Builders of small welding cells buy a bare arm, stand it on their own pedestal and wire it to their own cabinet. They need a six-axis arc welding robot arm that takes a MIG/MAG torch round brackets and frames, two shifts a day, in fume, grinding dust and spatter. Their fixtures are crowded, so the torch cable must not swing about and catch on clamps. When someone drives the arm hard into the end of its travel, it should need a cheap part and not a new gearbox. Service people bring spanners, a grease gun and simple gauges.

We are a small machine works. All tooling together may cost €40,000, and four fitters build every arm.

| Target or limit | Value |
|---|---|
| Volume | 300 a year |
| Payload, torch included | 6 kg, centred up to 100 mm beyond the tool face and 50 mm off its axis |
| Reach, floor axis to wrist centre | 1.43 m |
| Turn about the floor axis | at least ±150° |
| Top speeds, first to sixth axis | at least 230, 140, 260, 260, 260, 380°/s |
| Repeatability | ±0.1 mm |
| Mass with feeder and torch | at most 200 kg |
| Base, plugs not mated | within 450 mm wide, 620 mm long |
| Pedestal bolts | four M16 on a 310 mm square |
| Tool face | 55 mm spigot, six M4 on 66 mm, 4 mm dowel |
| Torch cable | 24 mm thick |
| Welding | 300 A, 1.2 mm wire |
| Drives in the customer's cabinet | 200 V |
| Safety standard | ISO 10218-1 |
| Works cost, without cabinet | €7,500 |

**Design reasoning**

**A straight way for the cable**

I number the axes J1 to J6 from the floor. The torch cable decides the layout. Strapped outside, it would swing round the wrist at every turn of the torch, so I lead it through J4 and J6. The wire feeder sits behind the elbow, in line with J4. On the pedestal it would need a cable that also bends at J1, J2 and J3.

If J4's line crossed J3's axis, the cable would run into the J3 motor. I therefore raise it 190 mm above J3. With J2 160 mm ahead of J1, an upper arm of 570 and a wrist centre 670 ahead of the elbow, the reach is 160 + 570 + √(190² + 670²) = 1,426 mm.

The upper arm stands on one side only. A fork would have to straddle about 260 mm of J3 motor and gear. The price of one side is that the load twists the arm, so I make it a box, 136 mm deep with walls of 7 to 10 mm, closed but for two core windows. At J2's peak of 1,500 N m its section at the windows sees about 14 MPa in bending.

J4 needs a hollow gear, so its motor lies beside it and drives by a 2:1 toothed belt. The strain-wave gear has a 36 mm bore. A tube of 32 x 1 inside it, which turns only with the forearm, keeps the cable off the fast shaft and leaves 30 mm, or 26 in the end bushes. The forearm is a beam beside the cable, so the cable can arch freely into the wrist. An open channel would twist too easily, so the cover over the belts closes the beam as its fourth wall, on two dowels and 24 M4 screws.

**Turning the torch round the cable**

J6 has to turn round an open bore. Another hollow strain-wave gear like J4's would do it, but that is 142 mm across its flange, while my whole wrist ring is 116, and it would be a sixth bought reducer. The cost aim decides against it. We cut a ring gear of our own with 112 teeth, driven by an 18-tooth pinion beside the bore.

The J5 and J6 motors, 100 W each and alike, stay at the root of the forearm. J6's drive runs over two belts, through the hollow J5 gear on a cross shaft, and down through a mitre pair: 60/20 × 32/16 × 112/18 = 37.3 to 1. J6 therefore turns a little with J5, which the controller must correct. An eccentric bush sets the pinion's play, and a shim sets the mitres.

**Torque, joint by joint**

I estimate the moving links, stretched out level, as 15 kg at 0.29 m from J2, 26 at 0.64, 12 at 1.06, 4 at 1.31 and the payload's 6 at 1.46. That makes 47.7 kg m, or 468 N m. A 2 kW motor gives 6.4 N m, times 121 is 770; after losses the reducer's own 600 N m is the limit. The same sum about J3 gives 157 N m against 200 from 750 W and 107.7 to 1.

J4 sees 11 N m from the payload and roughly as much from the forearm's own offset, against 76. J5 sees 6 × 9.81 × 0.19 = 11 N m, and about 2 from the wrist itself, against 16. J6 sees 2.9 against the 6 that its mitre gears bear. J1 carries no weight in torque; its 980 N m peak brings the stretched arm, about 62 kg m², to full speed in roughly a third of a second.

J1 to J3 use cycloidal reducers, whose main bearings carry the links. The J1 motor stands beside the axis and drives through a 23:72 spur pair, because the centre is needed for the harness.

**The harness at J1**

Three bundles, 11, 11 and 14 mm thick, rise through a tube of 44 mm bore. I want ±170° of turn. Robot cable rated for ±360° a metre then needs 170/0.36 = 472 mm of free length. From the top of their bend into the tube, at 50 mm height or more, to the deck at 230 there are at most 180. So each bundle rises past the deck, makes an upright loop, and only then meets its clip or grommet; I estimate the shortest at a little over 510 mm, which leaves only 8% and must be measured on the first harness. The cover gets a hump 140 mm high to house the loops. A plug pair for each of the J5 and J6 leads sits under a lid at the elbow, and those leads coil round J4's spindle in a flat spiral.

**Castings, and what gives way first**

At 300 a year, dies for six housings would swallow the tooling money many times over, and welded boxes would take the fitters' time. I choose sand castings, with draft on the patterns and generally 3 mm of stock where we mill. Base and turntable are ductile iron, for stiffness where weight does no harm. Upper arm, elbow, forearm and wrist are aluminium A356-T6, since iron with the same walls weighs 2.6 times as much. The turntable's cover, with its hump, is the one piece that earns an injection mould, in ABS. Lids and brackets are laser-cut, and shafts, bearing bushes and the tool flange turned. Motors, reducers, belts, bearings, seals, feeder and torch holder are bought.

J1, J3 and the rear end of J2 stop on steel pins with polyurethane sleeves; J2's forward end has only a buffer. The pins are the cheap part: a 17 mm stem of S355, which yields at 345 MPa in bar over 16 mm thick, bends at 17³/6 × 345/30 = 9.4 kN when struck 30 mm out. At J1's radius of 133 mm that is 1,250 N m. At full speed this is not enough: the motor's rotor, about 0.001 kg m² at 102 to 1, adds some 10 kg m² to the stretched arm's 62, and together they carry 72/2 × 4.52² = 735 J, a pin bent flat takes only 9.4 × 30 × π/2 = 443 J, and the arm would run past it. J3's stems are 14 mm and bend at 5.3 kN. J2's pin, 116 mm from its axis, gives way at 1,090 N m. J3's upper one meets the arm's side with a lever of 71 mm and its lower one a buffer with 109, so they give way at about 375 and 575. The motors push with 1,500 and 600 at peak, at J3's lower end with the forearm's weight besides, and would drive the arm past all three. The pins of J2 and J3 screw out with a spanner; J1's is shut in between base and turntable, which must be lifted off first.

A laminate pad and four bushes insulate the feeder, so that the welding current cannot return through the arm's bearings. The copper neck carries 300 A at 4.0 A/mm² where it is tapped, its thinnest section.

**Building and keeping it**

The J1 reducer goes into the turntable, which is lowered onto the base and bolted from below. The harness is made up and tested first, then drawn in from underneath. J2 and its motor, the cover, the upper arm and the elbow follow. The J4 gear comes with the wrist leads already wound on its spindle. The forearm is next, then the wrist, built on the bench with its spur mesh already set. Last come the wrist's belts and covers, torch, feeder and connector box. Gauge pins through reamed holes set all six zeros. Grease plugs are reached from outside, two of them under caps on the upper arm, and the encoder battery is changed under a lid on the connector box. The plugs are plain socket screws; the nipples that a grease gun needs aren't in the model yet.

**Against the brief**

- Volume: the processes suit 300 a year. Four fitters then have about three man-days for each arm, which is to be tested.
- Payload: met by calculation for the holding torque at J1 to J4, on estimated link masses. J5 and J6 aren't shown: each has about 3 N m left for the torch cable, whose stiffness in bending and twist must be measured before release. If it takes more, J5's gear or J6's mitres must grow. The life of bearings and gears at two shifts a day is to be worked out, then tested.
- Reach: 1,426 mm, which meets 1.43 m only as a rounded figure.
- Turn about the floor: met, ±170°. The harness's life in twist is to be tested.
- Speeds: laid out for 259, 160, 296, 294, 294 and 427°/s. Five of the six motors then run above their rated 3,000 rpm, J3's at 5,300, so this is to be tested warm.
- Repeatability: to be tested. J1's spur centres cannot be adjusted, and their 0.16 mm of play is 0.16/72/32.54 × 1,426 = 0.10 mm at the wrist on reversal. If the arm fails by that, J1's motor needs adjustable centres. J6's play, up to 3.5 arcmin, is 0.05 mm at the wire.
- Mass: met on estimate. I specify 174 kg, the sum of the parts without their cables. The first arm must be weighed.
- Base: met, 396 mm wide and 545 long.
- Pedestal bolts, tool face and 200 V drives: met, with four 18 mm holes for M16 on a 310 mm square, a 55 h7 spigot, six M4 on 66 mm, a 4 mm dowel and 200 V motors.
- Torch cable: it passes, with 1 mm a side in J4's bushes and 0.5 in the torch holder's shank. It takes the twist of J4 and J6 together, up to 370°, which is to be tested. Beside the forearm it arches free, up to about 90 mm above J4's line; if it catches on clamps in a trial, it needs a guard. Its bend into the wrist, about 92 mm in radius with J5 at 0, must be checked against its maker's limit over J5's whole travel.
- Welding: feeder and tip take the 1.2 mm wire, and the holder is rated for 350 A; heating at 300 A is to be tested.
- ISO 10218-1: missed, since a mechanical stop must hold the loaded arm at full speed; the rest is to be assessed. All six motors have brakes, and J1 to J3 have mechanical stops, but J1's cannot hold at full speed, nor J2's rear pin and both of J3's against their motors' peak. J4 to J6 rely on the controller for their ends, which stays open until point 3 below is settled.
- A cheap part after a crash: missed. J3 and J2 backward bend a pin, which is to be tested at full speed, but J1's pin is too weak for that, J2's pin and both of J3's give way to their own motors at peak, J2 forward has only its buffer, J4 to J6 have no stops, and a bent J1 pin means lifting off the turntable.
- Fume, dust and spatter: not shown. Gaskets or sealant close the belts, wrist motors and elbow plugs, but the turntable's cover and the connector box's lid need them too, and the motors' protection class must be specified.
- Works cost and tooling: not costed. The home-cut J6 gearing, sand castings, shared wrist motors and single mould serve it. Parts and fitters' hours must be summed against €7,500, and tooling against €40,000, before release.

**To be done next**

The model that follows has none of this yet. Points 1 and 2 hold up its release, point 3 only that of elbow, forearm and wrist.

1. Give J1 a yielding stop that takes the 735 J and the motor's push, and unscrews from outside. Its force must be worked out against the reducer's shock limit, and its stroke may cost some of the 20° beyond the brief.
2. Give J2's forward end a bending pin too, and size it, J2's rear pin and J3's for the energy of arm and rotor and the motor's push there, but below the reducers' shock limits; this may cost a few degrees.
3. Work out what breaks when J4, J5 or J6 is driven past its end. Where that is a gear, the joint needs a cheap stop, even if the wrist grows.

design.py (build123d, millimetres) builds the pieces and their assembly, and ends with product, the parts list, where each made piece names the folder of its shop programs. Its other words: bodies: what moves as one, the first standing still; joins: how the copies of a body hold; joints: a tree, each at 0 in the pose drawn; couples: gears, screws, belts and cables; cables: drawn only; order: each copy with the way it comes from, and how far; show: about six seconds of the product at work; stands: false if it is held, hung or bolted down; mounted: what a wall, door or bench holds; yearly: how many are made in a year; spec: the ratings, loads, sizes and flows of such a product; drives: what moves each axis; tools: tool points with their payload. Part 1 of 5:

FILE: design.py
"""Six-axis hollow-wrist arc welding robot, 6 kg, 1.43 m. It points to -x; its open motors stand out to -y."""

import math
from functools import cache
from typing import NamedTuple

from build123d import *


# ------------------------------------------------------------------ Axes

J2_AHEAD, J2_HIGH = 160, 385
UPPER_ARM = 570
J4_RISE = 190
ROOT_AHEAD, FOREARM = 260, 410  # J3 to the forearm's root, and on to the wrist centre
FLANGE_DROP = 85

ORIGIN = Vector(0, 0, 0)
SHOULDER = Vector(-J2_AHEAD, 0, J2_HIGH)
ELBOW = SHOULDER + (0, 0, UPPER_ARM)
ROOT = ELBOW + (-ROOT_AHEAD, 0, J4_RISE)
WRIST = ROOT + (-FOREARM, 0, 0)
UP, DOWN = Vector(0, 0, 1), Vector(0, 0, -1)
FAR, NEAR = Vector(0, 1, 0), Vector(0, -1, 0)
BACK, AHEAD = Vector(1, 0, 0), Vector(-1, 0, 0)

STOCK, DRAFT = 3, 1.5  # machining stock and draft of the castings
FIT, TIGHT, SNUG = 0.04, 0.02, 0.01  # on the diameter: play of a pilot, grip of a press fit and of a small bearing
LEAD = 0.6  # lead-in chamfer
RING_GROOVE, RING_DEPTH = 5.4, 1.5  # recess for a 2 mm O-ring: over its pilot, and deep
RING_NEST = 4  # with no pilot inside it, the ring lies against its recess's wall
GASKET, GASKET_GAP = 1, 0.8  # sheet rubber, free and squeezed
PITCH = {3: 0.5, 4: 0.7, 5: 0.8, 6: 1, 8: 1.25, 10: 1.5, 12: 1.75, 25: 1.5}
CLEAR = {3: 3.4, 4: 4.5, 5: 5.5, 6: 6.6, 8: 9, 10: 11}
HEAD = {3: 5.5, 4: 7, 5: 8.5, 6: 10, 8: 13, 10: 16}  # ISO 4762
DRILL_POINT = 0.182  # height of a 140 degree point, per diameter

# ------------------------------------------------------------------ Modelling aids


def on(way, point=ORIGIN, turn=0):
    """A place at point whose z runs along way."""
    return Plane(point, x_dir=FAR if abs(way.X) > 0.99 else BACK - way * way.X, z_dir=way).location * Rot(0, 0, turn)


def plan(z):
    return Plane.XY.offset(z)


def side(y):
    """A sketch plane with x and z."""
    return Plane.XZ.offset(-y)


def end(x):
    """A sketch plane with y and z."""
    return Plane.YZ.offset(x)


def polar(r, angle):
    return Vector(r * math.cos(math.radians(angle)), r * math.sin(math.radians(angle)))


def evenly(count, first=0):
    return [first + 360 * k / count for k in range(count)]


def bolt_circle(plane, d, angles, centre=(0, 0)):
    return [plane.from_local_coords(Vector(*centre) + polar(d / 2, a)) for a in angles]


def spots(plane, points):
    return [plane.from_local_coords(Vector(*p)) for p in points]


def closed(runs):
    """The face inside points and three-point arcs, joined by straight lines."""
    edges = []
    for run, after in zip(runs, runs[1:] + runs[:1]):
        if len(run) == 3:
            edges.append(Edge.make_three_point_arc(*run))
        if (after[0] - run[-1]).length > 1e-6:
            edges.append(Edge.make_line(run[-1], after[0]))
    face = Face(Wire(edges))
    return face if face.normal_at().Z > 0 else closed([run[::-1] for run in runs[::-1]])


def outline(corners):
    """A polygon of corners (x, y), or (x, y, radius) where they are rounded."""
    points, runs = [Vector(*c[:2]) for c in corners], []
    for k, (corner, p) in enumerate(zip(corners, points)):
        if len(corner) < 3 or not corner[2]:
            runs.append((p,))
            continue
        u, v = (points[k - 1] - p).normalized(), (points[(k + 1) % len(points)] - p).normalized()
        half, r = math.radians(u.get_angle(v)) / 2, corner[2]
        runs.append((p + u * (r / math.tan(half)), p + (u + v).normalized() * (r / math.sin(half) - r), p + v * (r / math.tan(half))))
    return closed(runs)


def oblong(x0, x1, y0, y1, r=0):
    return outline([(x0, y0, r), (x1, y0, r), (x1, y1, r), (x0, y1, r)])


def disc(d, x=0, y=0):
    return Face(Wire.make_circle(d / 2, Plane((x, y, 0))))


def wrap(circles, grow=0):
    """A band drawn anticlockwise round circles (x, y, r); a negative r is a hollow."""
    circles = [(Vector(x, y), r + grow) for x, y, r in circles]
    normals = []
    for (a, ra), (b, rb) in zip(circles, circles[1:] + circles[:1]):
        normals.append(math.degrees(math.atan2((b - a).Y, (b - a).X) - math.acos((ra - rb) / (b - a).length)))
    runs = []
    for k, (c, r) in enumerate(circles):
        sweep = (normals[k] - normals[k - 1]) % 360 - (360 if r < 0 else 0)
        runs.append(tuple(c + polar(r, normals[k - 1] + sweep * f) for f in (0, 0.5, 1)))
    return closed(runs)


def slot(x, y, d, travel):
    return wrap([(x - travel / 2, y, d / 2), (x + travel / 2, y, d / 2)])


def chamfered(profile):
    """A turned profile (r, z), with the chamfers that corners (r, z, size) ask for."""
    points, out = [Vector(*p[:2]) for p in profile], []
    for k, p in enumerate(points):
        ends = (points[k - 1], points[(k + 1) % len(points)]) if len(profile[k]) > 2 else ()
        out += [tuple(p + (q - p).normalized() * profile[k][2])[:2] for q in ends] or [profile[k]]
    return out


def spin(corners, place=Location(), mode=Mode.ADD):
    """Revolves corners (r, z) about the z of place."""
    revolve(place * (Plane.XZ * outline(corners)), Axis(place), mode=mode)


def pad(face, way, length, draft=0, mode=Mode.ADD):
    """Extrudes a placed sketch along way."""
    extrude(face if face.normal_at().dot(way) > 0 else -face, length, taper=draft, mode=mode)


def round_pad(point, way, d, length, draft=0, mode=Mode.ADD):
    spin([(0, 0), (d / 2, 0), (d / 2 - length * math.tan(math.radians(draft)), length), (0, length)], on(way, point), mode)


def blend(part, r, where=lambda edge: True):
    """Rounds the inside corners that the last feature has made."""
    fillet(part.edges(Select.NEW).filter_by(where), r)


def edges_at(part, axis, value):
    return part.edges().filter_by(lambda e: all(abs(Vector(e @ t).dot(axis) - value) < 1e-3 for t in (0, 0.4, 1)))


class Seat(NamedTuple):
    """A round machined recess whose mouth at point opens along way; over: what is cleared above the mouth."""

    way: Vector
    point: Vector
    d: float
    depth: float
    lead: float = 0
    over: float = 0

    def cutters(self):
        r = self.d / 2
        mouth = [(r, -self.lead), (r + self.lead, 0)] if self.lead else []
        profile = outline([(0, -self.depth), (r, -self.depth), *mouth, (r + self.lead, self.over + 0.01), (0, self.over + 0.01)])
        return [on(self.way, self.point) * Solid.revolve(Plane.XZ * profile, 360, Axis.Z)]


class Pocket(NamedTuple):
    """A milled face or pocket: its floor, and how high above it metal is taken off along way."""

    way: Vector
    floor: Face
    height: float

    def cutters(self):
        return [Solid.extrude(self.floor, self.way * self.height)]


class Holes(NamedTuple):
    """Drilled holes whose mouths open along way; sink: a counterbore (d, depth)."""

    way: Vector
    points: list
    d: float
    depth: float
    sink: tuple = None

    def cutters(self):
        r = self.d / 2
        mouth = [(r, -self.sink[1]), (self.sink[0] / 2, -self.sink[1]), (self.sink[0] / 2, STOCK)] if self.sink else [(r, 0.5)]
        profile = outline([(0, -self.depth - DRILL_POINT * self.d), (r, -self.depth), *mouth, (0, mouth[-1][1])])
        return [on(self.way, p) * Solid.revolve(Plane.XZ * profile, 360, Axis.Z) for p in self.points]


class Taps(NamedTuple):
    """Tapped holes of size M, plain at the major diameter, with the tap drill's hole beyond the thread."""

    way: Vector
    points: list
    size: int
    depth: float

    @property
    def pitch(self):
        return PITCH[self.size]

    @property
    def drill(self):
        return math.ceil((self.size - self.pitch) * 10 - 1e-6) / 10

    @property
    def drilled(self):
        return self.depth + 2 * self.pitch

    def cutters(self):
        return sized_holes(self, self.size)

    def threads(self):
        return [{"male": False, "d": self.size, "pitch": self.pitch, "from": p, "to": p - self.way * self.depth} for p in self.points]


class Reamed(NamedTuple):
    """Holes reamed to H7, with the drill's hole beyond."""

    way: Vector
    points: list
    d: int
    depth: float

    @property
    def drill(self):
        return self.d - 0.2

    @property
    def drilled(self):
        return self.depth + 1

    def cutters(self):
        return sized_holes(self, self.d)


def sized_holes(holes, d):
    r, core = d / 2, holes.drill / 2
    profile = outline([(0, -holes.drilled - DRILL_POINT * holes.drill), (core, -holes.drilled), (core, -holes.depth), (r, -holes.depth), (r, 0.5), (0, 0.5)])
    return [on(holes.way, p) * Solid.revolve(Plane.XZ * profile, 360, Axis.Z) for p in holes.points]


def machine(*features):
    for feature in features:
        add(feature.cutters(), mode=Mode.SUBTRACT, clean=False)


def fitted(frame, holes, lift=0):
    """The places of the screws in these holes of a link at frame, their heads lifted off the mouth."""
    return [on(holes.way, frame + p + holes.way * lift) for p in holes.points]


# ------------------------------------------------------------------ Catalogue sizes of the drives


class Servo(NamedTuple):
    """A flange-mounted AC servo motor with brake and absolute encoder."""

    frame: int
    spigot: int
    spigot_length: float
    bolts: int
    screw: int
    flange: int
    shaft: int
    shaft_length: int
    key: int
    stator: int
    brake: int
    cap: int
    cap_d: int
    corners: tuple = (45, 135, 225, 315)


J1_MOTOR = Servo(130, 110, 4, 145, 8, 14, 22, 55, 6, 106, 20, 24, 80)
J2_MOTOR = Servo(150, 130, 5, 165, 10, 16, 28, 50, 8, 166, 34, 46, 78)
J3_MOTOR = Servo(80, 70, 3, 90, 6, 10, 19, 35, 6, 137, 20, 30, 78)
J4_MOTOR = Servo(60, 50, 3, 70, 5, 8, 14, 30, 5, 100, 22, 24, 56)
WRIST_MOTOR = Servo(40, 30, 2.5, 46, 4, 6, 8, 25, 3, 62, 24, 22, 38, (135, 315))


class Reducer(NamedTuple):
    """A reducer along z, which runs to its output; z = 0 is the face that its flange is bolted to."""

    flange_d: int
    flange: tuple
    pilot: int
    case: tuple
    bolts: int
    count: int
    screw: int
    output_d: int
    output: int
    output_bolts: int
    output_angles: list
    output_screw: int
    bore: int


J1_GEAR = Reducer(222, (0, 20), 190, (-20, 46), 208, 8, 8, 160, 52, 118, [a + aside for a in evenly(3, 60) for aside in (-24, 0, 24)], 10, 54)  # hollow RV, size 50
J2_GEAR = Reducer(184, (0, 20), 152, (-26, 28), 168, 12, 8, 126, 40, 96, evenly(8, 22.5), 10, 44)  # RV, size 60
J3_GEAR = Reducer(138, (0, 16), 113, (-20, 26), 127, 12, 5, 94, 38, 68, evenly(8, 22.5), 8, 32)  # RV, size 25
J4_GEAR = Reducer(142, (-18, 0), 122, (-22, 28), 132, 8, 5, 96, 34, 76, evenly(8), 6, 54)  # strain wave 32
J5_GEAR = Reducer(80, (-8, 0), 62, (-10, 18), 71, 8, 3, 56, 22, 46, evenly(12), 4, 24)  # strain wave 17
CARRIER_DOWEL, ROOT_DOWEL, TOOL_DOWEL = (8, 20), (5, 16), (4, 12)  # ISO 2338 m6


def case_angles(gear):
    return evenly(gear.count, 180 / gear.count)


def carrier_dowel(gear, way, centre):
    """The hole of the dowel that clocks a link to an RV reducer's carrier."""
    return Reamed(way, [centre + BACK * (gear.output_bolts / 2)], CARRIER_DOWEL[0], CARRIER_DOWEL[1] / 2)


class Belt(NamedTuple):
    """An HTD belt's profile, and the grooves of its pulleys."""

    pitch: int
    sunk: float
    groove: float
    deep: float
    back: float
    width: int
    face: int

    def tip(self, teeth):
        return teeth * self.pitch / math.pi / 2 - self.sunk


HTD3, HTD5 = Belt(3, 0.38, 1.9, 1.2, 1.2, 6, 7), Belt(5, 0.57, 3.2, 2.1, 1.7, 9, 11)

# Mastering: with an axis at 0, a gauge pin passes through a reamed hole of one link into its mate in the next
ARM_GAUGE, WRIST_GAUGE = 6, 4
# A stop pin stands in a bored socket. Its sleeve takes a slow run; in a crash its mild stem, struck 30 above the root, bends and is changed.
STOP_D, STOP_SPIGOT, STOP_THREAD, STOP_BOSS = 20, 32, 14, 36
STOP_STEM, J3_STOP_STEM = 17, 14


def stop_sockets(way, *points):
    """Their tapped holes, and then their seats."""
    return Taps(way, [p - way * STOP_SPIGOT for p in points], 12, STOP_THREAD + 3), *[Seat(way, p, STOP_D, STOP_SPIGOT) for p in points]


# ------------------------------------------------------------------ Base (origin: J1 on the floor)

DRUM_R, DRUM_HIGH, DRUM_WALL = 166, 124, 10
FOOT = [(140, -52), (241, -39, 25), (264, -16, 18), (264, 16, 18), (241, 39, 25), (140, 52)]
FOOT_HIGH, FLOOR_BOLTS = 28, 310
DECK_LOW, DECK_HIGH = 28, 44
NECK_HALF, NECK_HIGH, NECK_SHOULDER, NECK_END = 118, 120, 204, 221
BOX_END, BOX_LOW, BOX_HIGH, BOX_SHEET = 320, 12, 138, 2
J1_TUBE_D, J1_TUBE_COLLAR, J1_TUBE_SUNK, J1_TUBE_LOW = 50, 62, 3, 32
J1_STOP_R, STOP_LUG_HIGH, STOP_PLINTH_HIGH = 133, 76, 48
J1_GAUGE_R = 186
LIP_SEAL = (50, 62, 5)
FACE_RING, J1_CARRIER_RING, DRAIN_RING = 50, 70, 12  # O-rings that keep the grease from the carriers' screw holes
DRAIN_R, DRAIN_ANGLE, DRAIN_Z, DRAIN_D, DRAIN_RIB = 64, 105, 35.5, 10, 24  # J1's spent grease leaves under the reducer, through the deck
SOLE_SUNK, SOLE_BOSS_R, SOLE_BOSS = 6, 151, 16  # a plate closes the cable room from below
SOLE_BOSSES = [polar(SOLE_BOSS_R, a) for a in evenly(8)[1:]]
SOLE_SCREWS = [*SOLE_BOSSES, Vector(190, -62), Vector(190, 62)]
TROUGH_AT, TROUGH_LONG, TROUGH_WIDE, TROUGH_SCREWS = Vector(112, 0, DECK_LOW), 50, 70, [(0, -27.5), (0, 27.5)]  # the harness's guide
EARTH_AT = Vector(NECK_END - 4, -40, 123)


def sole_outline(rear, grow=0):
    """Round the cable room and its way into the neck."""
    return wrap([(0, 0, DRUM_R - 5), (152, -80, -10), (rear - 12, -58, 12), (rear - 12, 58, 12), (152, 80, -10)], grow)


def trough_outline(grow=0):
    return oblong(-TROUGH_LONG / 2 - grow, TROUGH_LONG / 2 + grow, -TROUGH_WIDE / 2 - grow, TROUGH_WIDE / 2 + grow, 2 * grow)


BASE_SOLE = Pocket(DOWN, plan(0) * oblong(-215, NECK_END + 9, -215, 215), STOCK + 3)
BASE_UNDER_PAD = Seat(DOWN, UP * DECK_LOW, 142, 0, over=STOCK + 1)
BASE_PLATE_SEAT = Pocket(DOWN, plan(SOLE_SUNK) * sole_outline(NECK_SHOULDER + 12), SOLE_SUNK + 1)
BASE_PLATE_TAPS = Taps(DOWN, [p + UP * SOLE_SUNK for p in SOLE_SCREWS], 4, 10)
BASE_TROUGH_FACE = Pocket(DOWN, Pos(TROUGH_AT) * trough_outline(6), STOCK + 1)
BASE_TROUGH_TAPS = Taps(DOWN, [TROUGH_AT + p for p in TROUGH_SCREWS], 4, 12)
BASE_BEND_ROOM = Seat(DOWN, UP * DECK_LOW, 84, J1_TUBE_LOW - DECK_LOW, LEAD)
BASE_CENTRE = Seat(DOWN, UP * DECK_LOW, J1_TUBE_D, DECK_HIGH - DECK_LOW + STOCK + 1)
BASE_COLLAR_SEAT = Seat(UP, UP * DECK_HIGH, J1_TUBE_COLLAR + 1, J1_TUBE_SUNK)
BASE_TUBE_RING = Seat(UP, UP * (DECK_HIGH - J1_TUBE_SUNK), FACE_RING + RING_GROOVE, RING_DEPTH)
BASE_CARRIER_HOLES = Holes(DOWN, bolt_circle(plan(DECK_LOW), J1_GEAR.output_bolts, J1_GEAR.output_angles), CLEAR[10], 21)
BASE_FLOOR_HOLES = Holes(DOWN, bolt_circle(plan(0), FLOOR_BOLTS * math.sqrt(2), evenly(4, 45)), 18, FOOT_HIGH + 1, (26, 6))  # for M16 anchors in locating bushes
BASE_FOOT_SEATS = [Seat(UP, p + UP * FOOT_HIGH, 36, 2, over=1) for p in BASE_FLOOR_HOLES.points]
BASE_CARRIER_SEAT = Seat(UP, UP * (DECK_HIGH + 4), J1_GEAR.output_d, 4, LEAD)
BASE_CARRIER_RING = Seat(UP, UP * DECK_HIGH, J1_CARRIER_RING + RING_NEST, RING_DEPTH)
BASE_DOWEL = carrier_dowel(J1_GEAR, UP, UP * DECK_HIGH)
BASE_DRAIN_RING = Seat(UP, polar(DRAIN_R, DRAIN_ANGLE) + UP * DECK_HIGH, DRAIN_RING + RING_NEST, RING_DEPTH)
BASE_DRAIN_HOLE = Holes(UP, [BASE_DRAIN_RING.point], DRAIN_D - 2, DECK_HIGH - DRAIN_Z)
BASE_DRAIN_TAP = Taps(polar(1, DRAIN_ANGLE), [polar(DRUM_R, DRAIN_ANGLE) + UP * DRAIN_Z], 12, 16)
BASE_DRAIN_WAY = Holes(BASE_DRAIN_TAP.way, BASE_DRAIN_TAP.points, BASE_DRAIN_TAP.drill, DRUM_R - DRAIN_R)
BASE_GAUGE_HOLE = Reamed(UP, [Vector(J1_GAUGE_R, 0, DRUM_HIGH)], ARM_GAUGE, 8)
BASE_SPIGOT = oblong(BOX_SHEET - NECK_HALF + 0.2, NECK_HALF - BOX_SHEET - 0.2, BOX_LOW + BOX_SHEET + 0.2, BOX_HIGH - BOX_SHEET - 0.2, 7)
BASE_REBATE = Pocket(BACK, end(NECK_SHOULDER - 2) * Face(oblong(-125, 125, -5, 145).outer_wire(), [BASE_SPIGOT.outer_wire()]), 20)
BASE_EARTH_FACE = Pocket(BACK, end(EARTH_AT.X) * oblong(EARTH_AT.Y - 28, EARTH_AT.Y + 14, 98, 150, 11), STOCK)
BASE_EARTH_TAP = Taps(BACK, [EARTH_AT], 5, 9)
BOX_SCREW_X, BOX_SCREW_Z = NECK_SHOULDER + 6, (40, 95)
BASE_BOX_TAPS = [Taps(way, spots(side(way.Y * (NECK_HALF - BOX_SHEET - 0.2)), [(BOX_SCREW_X, z) for z in BOX_SCREW_Z]), 5, 14) for way in (NEAR, FAR)]


def drain_rib(z):
    return Rot(0, 0, DRAIN_ANGLE) * (plan(z) * oblong(DRAIN_R, DRUM_R - 7, -DRAIN_RIB / 2, DRAIN_RIB / 2))


@cache
def base_skin():
    """The base as its pattern leaves the sand."""
    with BuildPart() as foot:
        pad(plan(-STOCK) * outline(FOOT), UP, FOOT_HIGH + STOCK, 4)
        fillet(edges_at(foot, UP, FOOT_HIGH).filter_by(lambda e: e.center().X > 150), 5)
    with BuildPart() as part:
        spin([(0, -STOCK), (DRUM_R + 1, -STOCK), (DRUM_R - 3, DRUM_HIGH, 4), (0, DRUM_HIGH)])
        add([Rot(0, 0, a) * foot.part for a in evenly(4, 45)])
        blend(part, 4, lambda e: e.center().Z > 0)
        pad(plan(-STOCK) * oblong(60, NECK_END, -NECK_HALF - 2, NECK_HALF + 2, 4), UP, NECK_HIGH + STOCK, 1)
        blend(part, 3, lambda e: 0 < e.center().Z < NECK_HIGH - 1)
        pad(plan(NECK_HIGH - 1) * oblong(NECK_SHOULDER - 0.5, NECK_END - 2.2, 0.3 - NECK_HALF, NECK_HALF - 0.3), UP, BOX_HIGH - NECK_HIGH + 1, 1)
        inside = DRUM_R - 3 - DRUM_WALL
        spin([(0, DECK_HIGH + 4), (88, DECK_HIGH + 4, 3), (94, DECK_HIGH - 6, 4), (inside, DECK_HIGH - 6, 8), (inside + 3, DRUM_HIGH + 1), (0, DRUM_HIGH + 1)], mode=Mode.SUBTRACT)
        pad(plan(DECK_LOW) * oblong(J1_STOP_R - 20, inside + 2, -20, 20, 8), UP, STOP_PLINTH_HIGH - DECK_LOW, 5)
        pad(plan(DECK_HIGH) * outline([(J1_STOP_R - 16, -8.5, 3), (inside + 6, -11), (inside + 6, 11), (J1_STOP_R - 16, 8.5, 3)]), UP, STOP_LUG_HIGH - DECK_HIGH, 1)  # J1 stop lug
        pad(drain_rib(DRAIN_Z), UP, 11, 10)
        round_pad(Vector(J1_GAUGE_R, 0, NECK_HIGH - 1), UP, 18, DRUM_HIGH - NECK_HIGH + 1, 10)
    return part.part


@cache
def base_room():
    """The cable room under the deck and in the neck."""
    with BuildPart() as part:
        spin([(0, -20), (DRUM_R - DRUM_WALL, -20), (DRUM_R - DRUM_WALL - 2, DECK_LOW, 6), (78, DECK_LOW, 4), (73, DECK_LOW - STOCK, 4), (21, DECK_LOW - STOCK), (21, DECK_HIGH + 6), (0, DECK_HIGH + 6)])
        for p in SOLE_BOSSES:
            pad(plan(-20) * wrap([(p.X, p.Y, SOLE_BOSS / 2 - 1), (1.1 * p.X, 1.1 * p.Y, SOLE_BOSS)]), UP, 20 + DECK_LOW + 1, -DRAFT, Mode.SUBTRACT)
        pad(drain_rib(DECK_LOW + 1), DOWN, STOCK + 1, 10, Mode.SUBTRACT)
        pad(Pos(TROUGH_AT + UP) * trough_outline(2), DOWN, STOCK + 1, 10, Mode.SUBTRACT)
        pad(plan(-20) * oblong(130, 196, -55, 55, 8), UP, 20 + DECK_LOW - 4, DRAFT)
        pad(side(-46) * outline([(142, 20), (142, DECK_LOW - 2), (172, DECK_HIGH), (172, 20)]), FAR, 92)
        with BuildPart(mode=Mode.PRIVATE) as neck:
            pad(end(110) * oblong(11 - NECK_HALF, NECK_HALF - 11, BOX_LOW + 11, NECK_HIGH - 9, 8), BACK, NECK_END - 106)
            round_pad(ORIGIN, UP, 2 * DRUM_R, DRUM_HIGH, mode=Mode.SUBTRACT)
        add(neck.part)
        pad(plan(0) * oblong(165, 195, -54, 54, 8), UP, 50, DRAFT)
    return part.part


def make_base():
    with BuildPart() as part:
        add(base_skin())
        add(base_room(), mode=Mode.SUBTRACT)
        machine(BASE_SOLE, BASE_PLATE_SEAT, BASE_UNDER_PAD, BASE_BEND_ROOM, BASE_TROUGH_FACE, BASE_CENTRE, BASE_CARRIER_SEAT, *BASE_FOOT_SEATS, BASE_REBATE)
        machine(BASE_CARRIER_RING, BASE_COLLAR_SEAT, BASE_TUBE_RING, BASE_DRAIN_RING, BASE_EARTH_FACE, BASE_EARTH_TAP)
        machine(BASE_CARRIER_HOLES, BASE_PLATE_TAPS, BASE_TROUGH_TAPS, BASE_FLOOR_HOLES, *BASE_BOX_TAPS, BASE_DOWEL, BASE_GAUGE_HOLE)
        machine(BASE_DRAIN_HOLE, BASE_DRAIN_WAY, BASE_DRAIN_TAP)
        round_pad(polar(DRAIN_R, DRAIN_ANGLE) + UP * DRAIN_Z, -BASE_DRAIN_WAY.way, BASE_DRAIN_WAY.d, 3, 59, Mode.SUBTRACT)  # the long drill's point
    return part.part


# ------------------------------------------------------------------ Turntable (origin: J1 on the floor)

RIM_R, RIM_LOW, RIM_HIGH = 196, 128, 144
TABLE_R, TABLE_HIGH, TABLE_WALL = 177, 230, 8
TABLE_PARTING = 134
HUB_R, HUB_LOW, ROOF_LOW, ROOF_HIGH = 116, DECK_HIGH + J1_GEAR.output, 141, 153
J1_MODULE, J1_PINION_TEETH, J1_WHEEL_TEETH, J1_MOTOR_ANGLE, J1_SOCKET_ANGLE = 2, 23, 72, 8, 90
J1_CENTRES = J1_MODULE * (J1_PINION_TEETH + J1_WHEEL_TEETH) / 2
J1_PINION_Z, MOTOR_FLOOR = 118, 15  # the pinion is flush with the end of the motor's shaft
J1_MOTOR_AT = polar(J1_CENTRES, J1_MOTOR_ANGLE) + UP * (J1_PINION_Z + J1_MOTOR.shaft_length)
HARNESS_WELL = (-32, -28, 44, 14)  # x0, y0, y1, r
WELL_RIM = 3  # rounded, since the harness's loops may lean on it
J1_FILL_AT, FILL_BOSS = Vector(0, -76, TABLE_HIGH), 26
# Ribs lead the pedestal's walls down to the hub, and two more tie the hub to the drum; the core box rounds their roots
TABLE_RIB, PEDESTAL_RIBS_Y, PEDESTAL_RIB_X, TABLE_RIB_ANGLES = 8, (-36, 20, 76), -88, (100, 270)
J2_MOTOR_Y, J2_GEAR_Y, SHOULDER_Y = 5, 50, 82
SHOULDER_R, SHOULDER_NEAR, J2_PAD = (100, 110), 13, (-78, 78, -78, 78, 22)
PLINTH = [(175, -101, 18), (175, 78, 28), (118, 135, 20), (70, 135, 10), (90, -101, 10)]
POST = [(114, -114, 4), (148, -114, 4), (160, -96.5, 3), (114, -96.5, 4)]
POST_HIGH = 285
PEDESTAL = [(160, -150, -90, -62, 66, 25), (230, -204, -84, -40, 81, 26), (300, -249, -88, 3, 80, 16), (370, -256, -72, 14, 76, 12)]  # z, x0, x1, y0, y1, r
PANEL_FROM, PANEL_SWEEP, PANEL_LOW, PANEL_DEEP = -169, 70, 160, 4
TABLE_PAD_Y = -181
FRONT_PAD, FRONT_PAD_ANGLE, FRONT_PAD_TOP = (160, 183, -12, 12, 5), 155, 215
PEDESTAL_STEP, PEDESTAL_STEP_WIDE = (-228, -170, 250, 305, 6), 40
COVER_SCREWS = [(Vector(26, -68), 90), (Vector(85, -68), 90), (Vector(-20, 107), -45), (Vector(96, 123), -90)]  # place, and the way to the cover
J1_BEARING, J1_BEARING_Z = (55, 72, 9), 136  # 6811, over the centre gear
J2_STOP = SHOULDER + (75, SHOULDER_Y, -89)
J2_GAUGE, MARK_HIGH = (-16, 115), 122  # x and z from J2
TRUNK_D, LEAD_D, CLIP_THICK, CLIP_ARM = 18, 11, 1.5, 8  # the arm's conduit and the J1 and J2 leads; a P-clip's band, and from its screw to the cable
COVER_PORTS = [(Vector(-33, 81), 135, TRUNK_D), (Vector(-38, -36), 225, LEAD_D)]  # place, heading, cable
DECK_CLIPS = [on(UP, at + polar(22, heading) + polar(d / 2 + CLIP_ARM, heading + aside) + UP * TABLE_HIGH, heading - aside) for (at, heading, d), aside in zip(COVER_PORTS, (-90, 90))]
DECK_CLIPS.append(on(UP, (2, 60, TABLE_HIGH), -15))  # under the cover, for J1's own lead

TABLE_HUB_FACE = Pocket(DOWN, plan(HUB_LOW) * disc(2 * J1_STOP_R + 40), STOCK + 1)
TABLE_CASE_SEAT = Seat(DOWN, UP * HUB_LOW, J1_GEAR.pilot, 22)
TABLE_CASE_RING = Seat(DOWN, UP * HUB_LOW, J1_GEAR.pilot + RING_GROOVE, RING_DEPTH)
TABLE_BEARING_FACE = Seat(DOWN, UP * J1_BEARING_Z, 88, 0, over=STOCK + 1)
TABLE_BEARING_SEAT = Seat(DOWN, UP * J1_BEARING_Z, J1_BEARING[1] + SNUG, J1_BEARING[2] + 0.5, LEAD)
TABLE_SEAL_SEAT = Seat(DOWN, UP * (J1_BEARING_Z + TABLE_BEARING_SEAT.depth), *LIP_SEAL[1:], LEAD)
TABLE_CENTRE = Seat(DOWN, UP * J1_BEARING_Z, J1_TUBE_D + 4, 22)
TABLE_CASE_TAPS = Taps(DOWN, bolt_circle(plan(HUB_LOW), J1_GEAR.bolts, [a + J1_MOTOR_ANGLE for a in case_angles(J1_GEAR)]), 8, 17)  # the pinion's room lies midway between two
TABLE_J1_STOP, TABLE_J2_STOP = stop_sockets(DOWN, Vector(-J1_STOP_R, 0, HUB_LOW)), stop_sockets(FAR, J2_STOP)
TABLE_STOP_FACE = Pocket(FAR, side(SHOULDER_Y) * disc(STOP_BOSS + 6, J2_STOP.X, J2_STOP.Z), STOCK + 1)
TABLE_J1_GAUGE_HOLE = Reamed(DOWN, [Vector(J1_GAUGE_R, 0, RIM_LOW)], ARM_GAUGE, RIM_HIGH - RIM_LOW + 2)
TABLE_J2_GAUGE_HOLE = Reamed(FAR, [SHOULDER + p for p in spots(side(75), [J2_GAUGE])], ARM_GAUGE, 23)
TABLE_CLIP_TAPS = Taps(UP, [place.position for place in DECK_CLIPS], 5, 11)
TABLE_MOTOR_FACE = Pocket(UP, Pos(J1_MOTOR_AT) * oblong(-66.5, 66.5, -66.5, 66.5, 16), STOCK + 1)
TABLE_MOTOR_SEAT = Seat(UP, J1_MOTOR_AT, J1_MOTOR.spigot, 5)
TABLE_MOTOR_RING = Seat(UP, J1_MOTOR_AT, J1_MOTOR.spigot + RING_GROOVE, RING_DEPTH)
TABLE_PINION_ROOM = Seat(UP, J1_MOTOR_AT, 60, J1_MOTOR.shaft_length + 2)
TABLE_MOTOR_TAPS = Taps(UP, [J1_MOTOR_AT + polar(J1_MOTOR.bolts / 2, a) for a in J1_MOTOR.corners], 8, MOTOR_FLOOR + 3)  # the inner two end 10 above the gear room
TABLE_COVER_TAPS = Taps(UP, [p + UP * TABLE_HIGH for p, _ in COVER_SCREWS], 5, 11)
TABLE_J2_FACE = Seat(NEAR, SHOULDER + FAR * J2_MOTOR_Y, 2 * SHOULDER_R[0] + 4, 0, over=16)
TABLE_J2_SEAT = Seat(FAR, SHOULDER + FAR * J2_GEAR_Y, J2_MOTOR.spigot, J2_GEAR_Y)
TABLE_J2_RING = Seat(NEAR, SHOULDER + FAR * J2_MOTOR_Y, J2_MOTOR.spigot + RING_GROOVE, RING_DEPTH)
TABLE_J2_TAPS = Taps(NEAR, bolt_circle(side(J2_MOTOR_Y), J2_MOTOR.bolts, J2_MOTOR.corners, (SHOULDER.X, SHOULDER.Z)), 10, 16)
TABLE_PAD_TAPS = Taps(NEAR, spots(side(TABLE_PAD_Y), [(0, 172), (0, 208)]), 8, 10)  # for the shipping bracket
TABLE_MARK_FACE = Pocket(UP, plan(J2_HIGH + MARK_HIGH) * oblong(-J2_AHEAD - 40, 8 - J2_AHEAD, 42, 86, 11), 9)
TABLE_PAD_FACE = Pocket(NEAR, side(TABLE_PAD_Y) * oblong(-30, 30, 152, 240, 10), STOCK + 2)
TABLE_SKIRT = Seat(FAR, SHOULDER + FAR * SHOULDER_Y, J2_GEAR.flange_d + 4, SHOULDER_Y - J2_GEAR_Y, LEAD)
TABLE_J2_CASE_SEAT = Seat(FAR, SHOULDER + FAR * J2_GEAR_Y, J2_GEAR.pilot, 28)
TABLE_J2_CASE_RING = Seat(FAR, SHOULDER + FAR * J2_GEAR_Y, J2_GEAR.pilot + RING_GROOVE, RING_DEPTH)
TABLE_J2_CASE_TAPS = Taps(FAR, bolt_circle(side(J2_GEAR_Y), J2_GEAR.bolts, case_angles(J2_GEAR), (SHOULDER.X, SHOULDER.Z)), 8, 17)
TABLE_FILL_TAP = Taps(UP, [J1_FILL_AT], 12, 16)
TABLE_FILL_WAY = Holes(UP, TABLE_FILL_TAP.points, TABLE_FILL_TAP.drill, TABLE_HIGH - ROOF_LOW + 2)
TABLE_GREASE_TAP = Taps(BACK, [SHOULDER + (SHOULDER_R[0] + 2.5, 16, 0)], 8, 12)
TABLE_GREASE_WAY = Holes(BACK, TABLE_GREASE_TAP.points, TABLE_GREASE_TAP.drill, 40)


def well(z, grow):
    """The J1 motor's well with the harness's way beside it."""
    half, (ahead, near, far, r) = J1_MOTOR.frame / 2 + 3 + grow, HARNESS_WELL
    x0, x1, y0, y1 = J1_MOTOR_AT.X - half, J1_MOTOR_AT.X + half, J1_MOTOR_AT.Y - half, J1_MOTOR_AT.Y + half
    way = [(x0, far + grow, 5), (ahead - grow, far + grow, r + grow), (ahead - grow, near - grow, r + grow), (x0, near - grow, 5)]
    return plan(z) * outline([*[(x, y, 16 + grow / 2) for x, y in ((x0, y0), (x1, y0), (x1, y1), (x0, y1))], *way])


def table_rib(start, stop, y=0):
    """A rib along x under the deck; beyond the hub its lower edge rises to the rim."""
    hub = math.sqrt(HUB_R**2 - y**2)
    rim = math.sqrt((TABLE_R - 14) ** 2 - y**2)
    with BuildPart() as part:
        profile = [(start, HUB_LOW + 8), (hub, HUB_LOW + 8), (rim - 16, RIM_LOW + 2), (stop, RIM_LOW + 2), (stop, TABLE_HIGH), (start, TABLE_HIGH)]
        pad(side(y - TABLE_RIB / 2) * outline(profile), FAR, TABLE_RIB)
    return part.part


def pedestal(wall=0):
    rows = [plan(z) * oblong(x0 + 1.2 * wall, x1 - wall, y0 + wall, y1 - wall, r - wall / 2) for z, x0, x1, y0, y1, r in PEDESTAL]
    return Solid.make_loft([row.outer_wire() for row in rows])


@cache
def table_skin():
    """The turntable's outside: rim, drum, shoulder and the motor's well."""
    with BuildPart() as panel:
        revolve(Plane.XZ * outline([(TABLE_R + 6, PANEL_LOW - 3), (TABLE_R + 6, TABLE_HIGH + 5), (TABLE_R - PANEL_DEEP - 3.5, TABLE_HIGH + 5), (TABLE_R - PANEL_DEEP - 1, PANEL_LOW, 3)]), Axis.Z, PANEL_SWEEP)
    with BuildPart() as part:
        spin([(0, RIM_LOW), (RIM_R - 0.3, RIM_LOW, 3), (RIM_R, TABLE_PARTING), (RIM_R - 0.5, RIM_HIGH, 6), (TABLE_R, RIM_HIGH + 1, 6), (TABLE_R - 3, TABLE_HIGH, 12), (0, TABLE_HIGH)])
        add(Rot(0, 0, PANEL_FROM) * panel.part, mode=Mode.SUBTRACT)
        add(pedestal())
        blend(part, 10, lambda e: e.center().X > -86)
        pad(plan(TABLE_PARTING) * outline(PLINTH), UP, TABLE_HIGH - TABLE_PARTING, DRAFT)
        pad(plan(RIM_HIGH - 4) * outline([(x, y, r + 1) for x, y, r in POST]), UP, POST_HIGH - RIM_HIGH + 4, 1)
        pad(plan(RIM_HIGH - 4) * oblong(-20, 20, TABLE_PAD_Y - STOCK - 1, -160, 6), UP, 84, DRAFT)
        blend(part, 3)
        near, far = SHOULDER_R
        spin([(0, SHOULDER_NEAR), (near + 2, SHOULDER_NEAR, 6), (far - 1, 52, 40), (far, SHOULDER_Y, 5), (0, SHOULDER_Y)], on(FAR, SHOULDER))
        pad(plan(J2_HIGH + 95) * oblong(-J2_AHEAD - 30, -J2_AHEAD - 2, 52, 76, 5), UP, MARK_HIGH - 95 + STOCK, 5)  # zero mark
        blend(part, 3)
        pad(Pos(SHOULDER) * (side(J2_MOTOR_Y - STOCK) * oblong(*J2_PAD)), FAR, 20)  # the motor's square pad
        round_pad(TABLE_GREASE_TAP.points[0], AHEAD, 19, 30)
        round_pad(J2_STOP + FAR * STOCK, NEAR, STOP_BOSS, 62, -1)
        pad(Rot(0, 0, FRONT_PAD_ANGLE) * (plan(RIM_HIGH - 4) * oblong(*FRONT_PAD)), UP, FRONT_PAD_TOP - RIM_HIGH + 4, DRAFT)
        pad(side(SHOULDER_Y - 1) * oblong(*PEDESTAL_STEP), NEAR, PEDESTAL_STEP_WIDE)
        pad(well(TABLE_HIGH + 1, 1), DOWN, TABLE_HIGH + 1 - J1_MOTOR_AT.Z - STOCK, DRAFT, Mode.SUBTRACT)
        fillet(part.edges(Select.NEW), WELL_RIM)
        round_pad(UP * (J1_MOTOR_AT.Z + STOCK + 1), DOWN, J1_TUBE_D + 4, J1_MOTOR_AT.Z + 1 - ROOF_HIGH, DRAFT, Mode.SUBTRACT)
        round_pad(UP * (RIM_LOW + 1), DOWN, 2 * J1_STOP_R + 40, 45)
    return part.part


def shoulder_bore():
    near, case, skirt = J2_MOTOR.spigot / 2 - STOCK, J2_GEAR.pilot / 2 - STOCK, J2_GEAR.flange_d / 2 + 2 - STOCK
    with BuildPart() as part:
        spin([(0, 0), (near, 0), (near, 25), (case, 25), (case, J2_GEAR_Y + STOCK), (skirt, J2_GEAR_Y + STOCK), (skirt, SHOULDER_Y + 1), (0, SHOULDER_Y + 1)], on(FAR, SHOULDER))
    return part.part


@cache
def table_room():
    """The hollow under the deck, round the hub and up the pedestal, with the gear room."""
    inside = TABLE_R - TABLE_WALL - 2
    with BuildPart() as hub:
        pad(well(ROOF_LOW - 7, TABLE_WALL + 1), UP, TABLE_HIGH - ROOF_LOW + 7)
        spin([(HUB_R - 4, HUB_LOW), (2 * HUB_R, HUB_LOW), (2 * HUB_R, J1_MOTOR_AT.Z - MOTOR_FLOOR), (HUB_R - 4, J1_MOTOR_AT.Z - MOTOR_FLOOR, 8)], mode=Mode.SUBTRACT)
        spin([(0, HUB_LOW - STOCK), (HUB_R, HUB_LOW - STOCK), (HUB_R, ROOF_HIGH, 20), (0, ROOF_HIGH)])
        round_pad(J1_MOTOR_AT, DOWN, 80, TABLE_PINION_ROOM.depth + 9)
        round_pad(J1_FILL_AT, DOWN, FILL_BOSS, TABLE_HIGH - ROOF_LOW)
        add([Rot(0, 0, 180) * table_rib(-PEDESTAL_RIB_X - TABLE_RIB / 2, TABLE_R + 40, -y) for y in PEDESTAL_RIBS_Y])
        add([Rot(0, 0, a) * table_rib(J1_BEARING[1] / 2, TABLE_R) for a in TABLE_RIB_ANGLES])
        pad(plan(ROOF_LOW - 7) * oblong(PEDESTAL_RIB_X - TABLE_RIB / 2, PEDESTAL_RIB_X + TABLE_RIB / 2, PEDESTAL_RIBS_Y[0], PEDESTAL_RIBS_Y[-1]), UP, TABLE_HIGH - ROOF_LOW + 7)
        pad(plan(HUB_LOW - STOCK) * wrap([(-J1_STOP_R, 0, 16), (12 - HUB_R, -12, 16), (12 - HUB_R, 12, 16)]), UP, ROOF_HIGH - HUB_LOW + STOCK - 5)
        gear = J1_GEAR.pilot / 2 - STOCK
        spin([(0, 60), (gear, 60), (gear, ROOF_LOW, 12), (41, ROOF_LOW), (41, J1_BEARING_Z - STOCK), (24, J1_BEARING_Z - STOCK), (24, ROOF_HIGH + 6), (0, ROOF_HIGH + 6)], mode=Mode.SUBTRACT)
    with BuildPart() as leg:
        add(pedestal(TABLE_WALL + 1))
        round_pad(SHOULDER, FAR, 2 * SHOULDER_R[0] + 8, 100, mode=Mode.SUBTRACT)
        r, over = TABLE_J2_FACE.d / 2 + TABLE_WALL, TABLE_J2_FACE.over + TABLE_WALL  # a full wall stays under the J2 motor's spot face
        spin([(0, -TABLE_WALL), (r, -TABLE_WALL, TABLE_WALL), (r, over), (0, over)], on(NEAR, TABLE_J2_FACE.point), Mode.SUBTRACT)
        round_pad(J2_STOP, NEAR, STOP_BOSS, 59, mode=Mode.SUBTRACT)
        pad(plan(150) * oblong(-300, 0, -99, 99), UP, 30, mode=Mode.SUBTRACT)
        pad(plan(315) * oblong(-300, 0, -99, 99), UP, 99, mode=Mode.SUBTRACT)
    with BuildPart() as part:
        spin([(0, 70), (inside - 3, 70), (inside, RIM_LOW), (inside - 3, TABLE_HIGH - TABLE_WALL, 8), (0, TABLE_HIGH - TABLE_WALL)])
        add(leg.part)
        add(hub.part, mode=Mode.SUBTRACT)
    return part.part


def make_turntable():
    with BuildPart() as part:
        add(table_skin())
        add([table_room(), shoulder_bore()], mode=Mode.SUBTRACT)
        machine(TABLE_HUB_FACE, TABLE_CASE_SEAT, TABLE_CASE_RING, TABLE_BEARING_FACE, TABLE_BEARING_SEAT, TABLE_SEAL_SEAT, TABLE_CENTRE, TABLE_STOP_FACE)
        machine(TABLE_MOTOR_FACE, TABLE_MOTOR_SEAT, TABLE_MOTOR_RING, TABLE_PINION_ROOM, TABLE_PAD_FACE, TABLE_MARK_FACE)
        machine(TABLE_J2_FACE, TABLE_J2_SEAT, TABLE_J2_RING, TABLE_SKIRT, TABLE_J2_CASE_SEAT, TABLE_J2_CASE_RING)
        machine(TABLE_CASE_TAPS, *TABLE_J1_STOP, *TABLE_J2_STOP, TABLE_MOTOR_TAPS, TABLE_COVER_TAPS, TABLE_CLIP_TAPS, TABLE_J1_GAUGE_HOLE, TABLE_J2_GAUGE_HOLE)
        machine(TABLE_J2_TAPS, TABLE_PAD_TAPS, TABLE_J2_CASE_TAPS, TABLE_FILL_TAP, TABLE_FILL_WAY, TABLE_GREASE_TAP, TABLE_GREASE_WAY)
    return part.part


# ------------------------------------------------------------------ Upper arm (origin: on J2, in the robot's middle plane)

ARM_HUB_Y, ARM_NEAR, ARM_PARTING, ARM_FAR = 86, 89, 120, 168
ARM_HALF, ARM_LOW_R, ARM_TOP_R, ARM_WALL, ARM_EDGE = 68, 90, 73, 8, 11
ARM_LOW_FAR, ARM_TOP_FAR, ARM_WEB_Y = 134, 136, 110
BUFFER_Z, BUFFER_X, BUFFER_D, BUFFER_LONG = (170, 460), -73, 32, 22
LUG_Z, LUG_X = 189, 98
ARM_WINDOWS = [(178, 282), (318, 422)]
ARM_COVER = (-46, 46, 160, 440, 20)
ARM_HUBS = [(0, J2_GEAR, 116, 136), (UPPER_ARM, J3_GEAR, 85, 105)]  # z, reducer, screw room, cap
STOP_LUG = [(60, 0), (128, 0, 4), (128, 18, 8), (55, 68)]  # meets the shoulder's pin at the rear end of J2
J3_GAUGE, GAUGE_PAD_Y = (-28, -81), ARM_HUB_Y + 0.5  # x and z from J3

ARM_HUB_FACES = [Pocket(NEAR, side(ARM_HUB_Y) * disc(2 * r, 0, z), STOCK + 1) for z, r in ((0, ARM_LOW_R), (UPPER_ARM, ARM_TOP_R))]
ARM_CARRIER_SEATS = [Seat(NEAR, Vector(0, ARM_HUB_Y, z), gear.output_d, 4, LEAD) for z, gear, _, _ in ARM_HUBS]
ARM_CARRIER_RINGS = [Seat(NEAR, seat.point + FAR * seat.depth, FACE_RING + RING_NEST, RING_DEPTH) for seat in ARM_CARRIER_SEATS]
ARM_CARRIER_HOLES = [Holes(FAR, bolt_circle(side(ARM_WEB_Y), gear.output_bolts, gear.output_angles, (0, z)), CLEAR[gear.output_screw], 21) for z, gear, _, _ in ARM_HUBS]
ARM_DOWELS = [carrier_dowel(gear, NEAR, ring.point) for ring, (_, gear, _, _) in zip(ARM_CARRIER_RINGS, ARM_HUBS)]
ARM_GAUGE_HOLES = Reamed(NEAR, spots(side(GAUGE_PAD_Y), [J2_GAUGE, (J3_GAUGE[0], UPPER_ARM + J3_GAUGE[1])]), ARM_GAUGE, 8)
ARM_CAP_SEATS = [Seat(FAR, Vector(0, y, z), cap + 1, 2, over=2) for (z, _, _, cap), y in zip(ARM_HUBS, (ARM_LOW_FAR, ARM_TOP_FAR))]
ARM_SCREW_ROOMS = [Seat(FAR, seat.point, room, seat.point.Y - ARM_WEB_Y) for seat, (_, _, room, _) in zip(ARM_CAP_SEATS, ARM_HUBS)]
ARM_CAP_TAPS = [Taps(FAR, bolt_circle(side(seat.point.Y - 2), cap - 10, evenly(4, 45), (0, z)), 4, 9) for seat, (z, _, _, cap) in zip(ARM_CAP_SEATS, ARM_HUBS)]
ARM_COVER_SEAT = Pocket(FAR, side(ARM_FAR - 2) * wrap([(x, z, 21) for x, z in ((-26, 180), (26, 180), (26, 420), (-26, 420))]), 3)
ARM_COVER_TAPS = Taps(FAR, spots(side(ARM_FAR - 2), [(x, z) for x in (-38, 38) for z in (180, 300, 420)]), 4, 11)
ARM_GREASE_TAPS = Taps(FAR, spots(side(ARM_WEB_Y), [(0, 0), (0, UPPER_ARM)]), 8, 18)
ARM_BUFFER_FACES = [Pocket(AHEAD, end(BUFFER_X) * disc(BUFFER_D + 10, ARM_PARTING, z), STOCK + 1) for z in BUFFER_Z]
ARM_BUFFER_TAPS = Taps(AHEAD, spots(end(BUFFER_X), [(ARM_PARTING, z) for z in BUFFER_Z]), 8, 17)

def arm_outline(grow=0):
    low, top = 260, 150
    rise = math.sqrt((ARM_LOW_R + low) ** 2 - (ARM_HALF + low) ** 2)
    drop = math.sqrt((ARM_TOP_R + top) ** 2 - (ARM_HALF + top) ** 2)
    right = [(ARM_HALF + low, rise + 25, -low), (ARM_HALF + top, UPPER_ARM - drop - 15, -top)]
    left = [(-right[1][0], *right[1][1:]), (-ARM_HALF - 120, 192, -120), (-34, 100, 50)]
    return wrap([(0, 0, ARM_LOW_R), *right, (0, UPPER_ARM, ARM_TOP_R), *left], grow)


@cache
def arm_skin():
    """The upper arm's outside: a box beam that thins to a hub at each end."""
    back = [(ARM_LOW_FAR, -120), (ARM_LOW_FAR, 80, 30), (ARM_FAR, 128, 45), (ARM_FAR, 472, 30), (ARM_TOP_FAR, 508, 20), (ARM_TOP_FAR, 680), (200, 680), (200, -120)]
    with BuildPart() as far:
        pad(side(ARM_PARTING) * arm_outline(), FAR, ARM_FAR - ARM_PARTING + 5, DRAFT)
        pad(end(-120) * outline(back), BACK, 240, mode=Mode.SUBTRACT)
        fillet(far.edges().filter_by(lambda e: min((e @ t).Y for t in (0, 0.5, 1)) > ARM_PARTING + 5 and max(abs((e @ t).X) for t in (0, 0.5, 1)) > 20 and not (e.geom_type == GeomType.LINE and abs((e % 0).X) > 0.99)), ARM_EDGE)
    with BuildPart() as part:
        pad(side(ARM_PARTING) * arm_outline(), NEAR, ARM_PARTING - ARM_NEAR, DRAFT)
        fillet(edges_at(part, FAR, ARM_NEAR), ARM_EDGE)
        add(far.part)
        for z, r in ((0, ARM_LOW_R), (UPPER_ARM, ARM_TOP_R)):
            round_pad(Vector(0, ARM_NEAR + 14, z), NEAR, 2 * r - 4, ARM_NEAR + 14 - ARM_HUB_Y + STOCK, 3)
        pad(side(ARM_NEAR - 1) * oblong(-42, 46, 105, 228, 24), FAR, 4, 30, Mode.SUBTRACT)
        for p, (below, above) in zip(ARM_GAUGE_HOLES.points, ((14, 12), (37, 9))):  # zero marks
            pad(side(ARM_NEAR + 4) * oblong(p.X - 10, p.X + 10, p.Z - below, p.Z + above, 4), NEAR, ARM_NEAR + 4 - GAUGE_PAD_Y, 10)
        pad(side(ARM_PARTING) * outline(STOP_LUG), NEAR, ARM_PARTING - ARM_NEAR - 3, DRAFT)
        for z in BUFFER_Z:
            round_pad(Vector(10 - ARM_HALF, ARM_PARTING, z), AHEAD, BUFFER_D + 8, 10 - ARM_HALF - BUFFER_X + STOCK, 5)
        spin([(0, ARM_HALF - 10), (21, ARM_HALF - 10), (17, LUG_X, 7), (0, LUG_X)], on(BACK, (0, ARM_PARTING, LUG_Z)))
        blend(part, 6)
        for room in ARM_SCREW_ROOMS:
            round_pad(room.point + FAR, NEAR, room.d - 2 * STOCK, room.point.Y - ARM_PARTING, 3, Mode.SUBTRACT)
    return part.part


@cache
def arm_room(reach=0):
    """The hollow of the upper arm and its two windows."""
    near, far, half = ARM_NEAR + ARM_WALL + 2, ARM_FAR - ARM_WALL - 1, ARM_HALF - ARM_WALL - 1
    with BuildPart() as part:
        pad(end(-half) * outline([(near, 78, 8), (ARM_LOW_FAR - 8, 78, 8), (far, 140, 30), (far, 468, 20), (ARM_TOP_FAR - 8, 504, 8), (near, 504, 8)]), BACK, 2 * half)
        fillet(edges_at(part, BACK, half) + edges_at(part, BACK, -half), 6)
        for z0, z1 in ARM_WINDOWS:
            pad(side(far - 2) * oblong(-29, 29, z0, z1, 20), FAR, ARM_WALL + 4 + reach, DRAFT)
    return part.part


def make_upper_arm():
    with BuildPart() as part:
        add(arm_skin())
        add(arm_room(), mode=Mode.SUBTRACT)
        machine(*ARM_HUB_FACES, *ARM_CARRIER_SEATS, *ARM_CARRIER_RINGS, *ARM_CAP_SEATS, *ARM_SCREW_ROOMS, ARM_COVER_SEAT, *ARM_BUFFER_FACES)
        machine(*ARM_CARRIER_HOLES, *ARM_CAP_TAPS, ARM_COVER_TAPS, ARM_GREASE_TAPS, ARM_BUFFER_TAPS, *ARM_DOWELS, ARM_GAUGE_HOLES)
    return part.part


# ------------------------------------------------------------------ Elbow housing (origin: on J3, in the middle plane)

J3_MOTOR_Y, J3_GEAR_Y, J3_BARREL_R, J3_BOSS_R = 13, 52, 77, 56
J4_DRUM_R, J4_NOSE_R, J4_NOSE, J4_DRUM_FRONT, J4_REAR = 90, 80, -256, -238, -70
J4_GEAR_X, J4_BULKHEAD = -122, -140
EAR_R, EAR_FRONT, EAR_FLOOR, J4_CENTRES, J4_MOTOR_ANGLE = 48, -102, -95, 126, 217
J4_MOTOR_YZ = (polar(J4_CENTRES, J4_MOTOR_ANGLE).X, J4_RISE + polar(J4_CENTRES, J4_MOTOR_ANGLE).Y)
J4_LINE = UP * J4_RISE
NECK_NEAR, NECK_FAR, BRACKET_Z = 22, 66, 97
NECK_FILLET, NECK_RUNOUT = 20, 14  # radii: from the neck's near side to drum and belt case, and at that fillet's rear end
TURRET_X, TURRET_R, TURRET_TOP, TURRET_GLAND_Y, TURRET_GLAND_Z = -108, 37, 314, 50, 293
HOOD = [(-52, 255), (-34, 304, 22), (114, 304, 14), (114, 258, 14), (70, 215)]  # y, z
HOOD_REAR = -160
HATCH, HATCH_TOP, HAND_HOLE = (-234, -162, -30, 110, 10), 307, (-222, -174, -14, 94, 10)  # x0, x1, y0, y1, r
HATCH_SCREWS = [(x, y) for x in (-228, -168) for y in (-19, 40, 99)]
COIL_RIBS, RIB_THICK, RIB_R = (-166, -191), 6, 62  # between them the wrist leads coil alone
HOOD_INSIDE, BRIDGE_LOW, BRIDGE_THICK = 106, 268, 8  # a bridge across the hood carries the connector block
BLOCK_AT, BLOCK_LONG, BLOCK_WIDE = Vector(-198, 37, 279), 44, 20
J3_STOPS = [(-121, 94), (80, 72)]  # low and high end
NECK = [(0, 0, J3_BARREL_R - 3), (*J3_STOPS[1], 22), (22, BRACKET_Z + STOCK - 14, 14), (-54, BRACKET_Z + STOCK + 14, -14), (-78, 165, 10), (-170, 165, 10), (-163, 108, 15)]
J4_GAUGE = (-57, -49)  # y and z from J4
OUTLET = Vector(-210, 0, 97)  # the J3, J4 and feeder leads leave here
J4_BEARING = (110, 140, 16)  # 6822
J4_PLATE = [(x, y, 25) for x, y in ((-9, -18), (4, -20), (15, -14), (21, 0), (15, 14), (4, 20), (-9, 18))]
J4_PLATE_SCREWS = [(-13, -33), (-13, 33), (1, -32.5), (1, 32.5)]
SLIDE = 3  # travel for tensioning a belt


def at_j4_motor(x):
    """The plane across the J4 motor at x, its own x pointing away from J4."""
    return Plane((x, *J4_MOTOR_YZ), x_dir=(0, *tuple(polar(1, J4_MOTOR_ANGLE))[:2]), z_dir=BACK)


def belt_case(grow=0):
    return wrap([(0, J4_RISE, J4_DRUM_R), (*J4_MOTOR_YZ, EAR_R)], grow)


ELBOW_REAR_FACE = Pocket(BACK, end(J4_REAR) * belt_case(1.5), 16)
ELBOW_FLANGE_ROOM = Seat(BACK, J4_LINE + BACK * J4_GEAR_X, J4_GEAR.flange_d + 4, 0, over=STOCK + 1)
ELBOW_J4_SEAT = Seat(BACK, J4_LINE + BACK * J4_GEAR_X, J4_GEAR.pilot, J4_GEAR_X - J4_BULKHEAD + 1, LEAD)
ELBOW_J4_TAPS = Taps(BACK, bolt_circle(end(J4_GEAR_X), J4_GEAR.bolts, case_angles(J4_GEAR), (0, J4_RISE)), 5, 14)
ELBOW_EAR_FLOOR = Pocket(BACK, at_j4_motor(EAR_FLOOR) * wrap([(0, 0, EAR_R - 9.5), (-42, 0, 48)]), STOCK)
ELBOW_MOTOR_WAY = Pocket(BACK, at_j4_motor(EAR_FRONT - STOCK - 1) * slot(0, 0, 52, SLIDE), EAR_FLOOR - EAR_FRONT + STOCK + 2)
ELBOW_PLATE_SLOTS = [Pocket(BACK, at_j4_motor(EAR_FRONT - 0.3) * slot(x, y, CLEAR[6], SLIDE), EAR_FLOOR - EAR_FRONT + 1.3) for x, y in J4_PLATE_SCREWS]
ELBOW_COVER_TAPS = Taps(BACK, bolt_circle(end(J4_REAR), 2 * J4_DRUM_R - 13, [J4_MOTOR_ANGLE + a for a in (85, 148, 212, 275)], (0, J4_RISE)) + bolt_circle(at_j4_motor(J4_REAR), 2 * EAR_R - 9, (-45, 45)), 4, 10)
ELBOW_NOSE_FACE = Pocket(AHEAD, end(J4_NOSE) * disc(2 * J4_NOSE_R + 4, 0, J4_RISE), STOCK + 1)
ELBOW_BEARING_SEAT = Seat(AHEAD, J4_LINE + BACK * J4_NOSE, J4_BEARING[1] + FIT / 2, J4_BEARING[2] + 0.5, LEAD)  # H7: the outer ring floats
ELBOW_NOSE_BORE = Seat(AHEAD, J4_LINE + BACK * J4_NOSE, J4_BEARING[1] - 7, 30)
ELBOW_PLATE_FACE = Pocket(AHEAD, at_j4_motor(EAR_FRONT) * wrap(J4_PLATE), 6)
ELBOW_SKIRT = Seat(FAR, FAR * SHOULDER_Y, J3_GEAR.flange_d + 2, SHOULDER_Y - J3_GEAR_Y, LEAD)
ELBOW_J3_CASE_SEAT = Seat(FAR, FAR * J3_GEAR_Y, J3_GEAR.pilot, 21)
ELBOW_J3_CASE_RING = Seat(FAR, FAR * J3_GEAR_Y, J3_GEAR.pilot + RING_GROOVE, RING_DEPTH)
ELBOW_J3_SEAT = Seat(FAR, FAR * J3_GEAR_Y, J3_MOTOR.spigot, J3_GEAR_Y - J3_MOTOR_Y + STOCK + 1)
ELBOW_J3_CASE_TAPS = Taps(FAR, bolt_circle(side(J3_GEAR_Y), J3_GEAR.bolts, case_angles(J3_GEAR)), 5, 15)
ELBOW_STOP_FACES = [Pocket(FAR, side(SHOULDER_Y) * disc(STOP_BOSS + 6, *at), STOCK + 1) for at in J3_STOPS]
ELBOW_STOPS = stop_sockets(FAR, *spots(side(SHOULDER_Y), J3_STOPS))
ELBOW_J3_GAUGE_HOLE = Reamed(FAR, spots(side(SHOULDER_Y - 1), [J3_GAUGE]), ARM_GAUGE, 18)
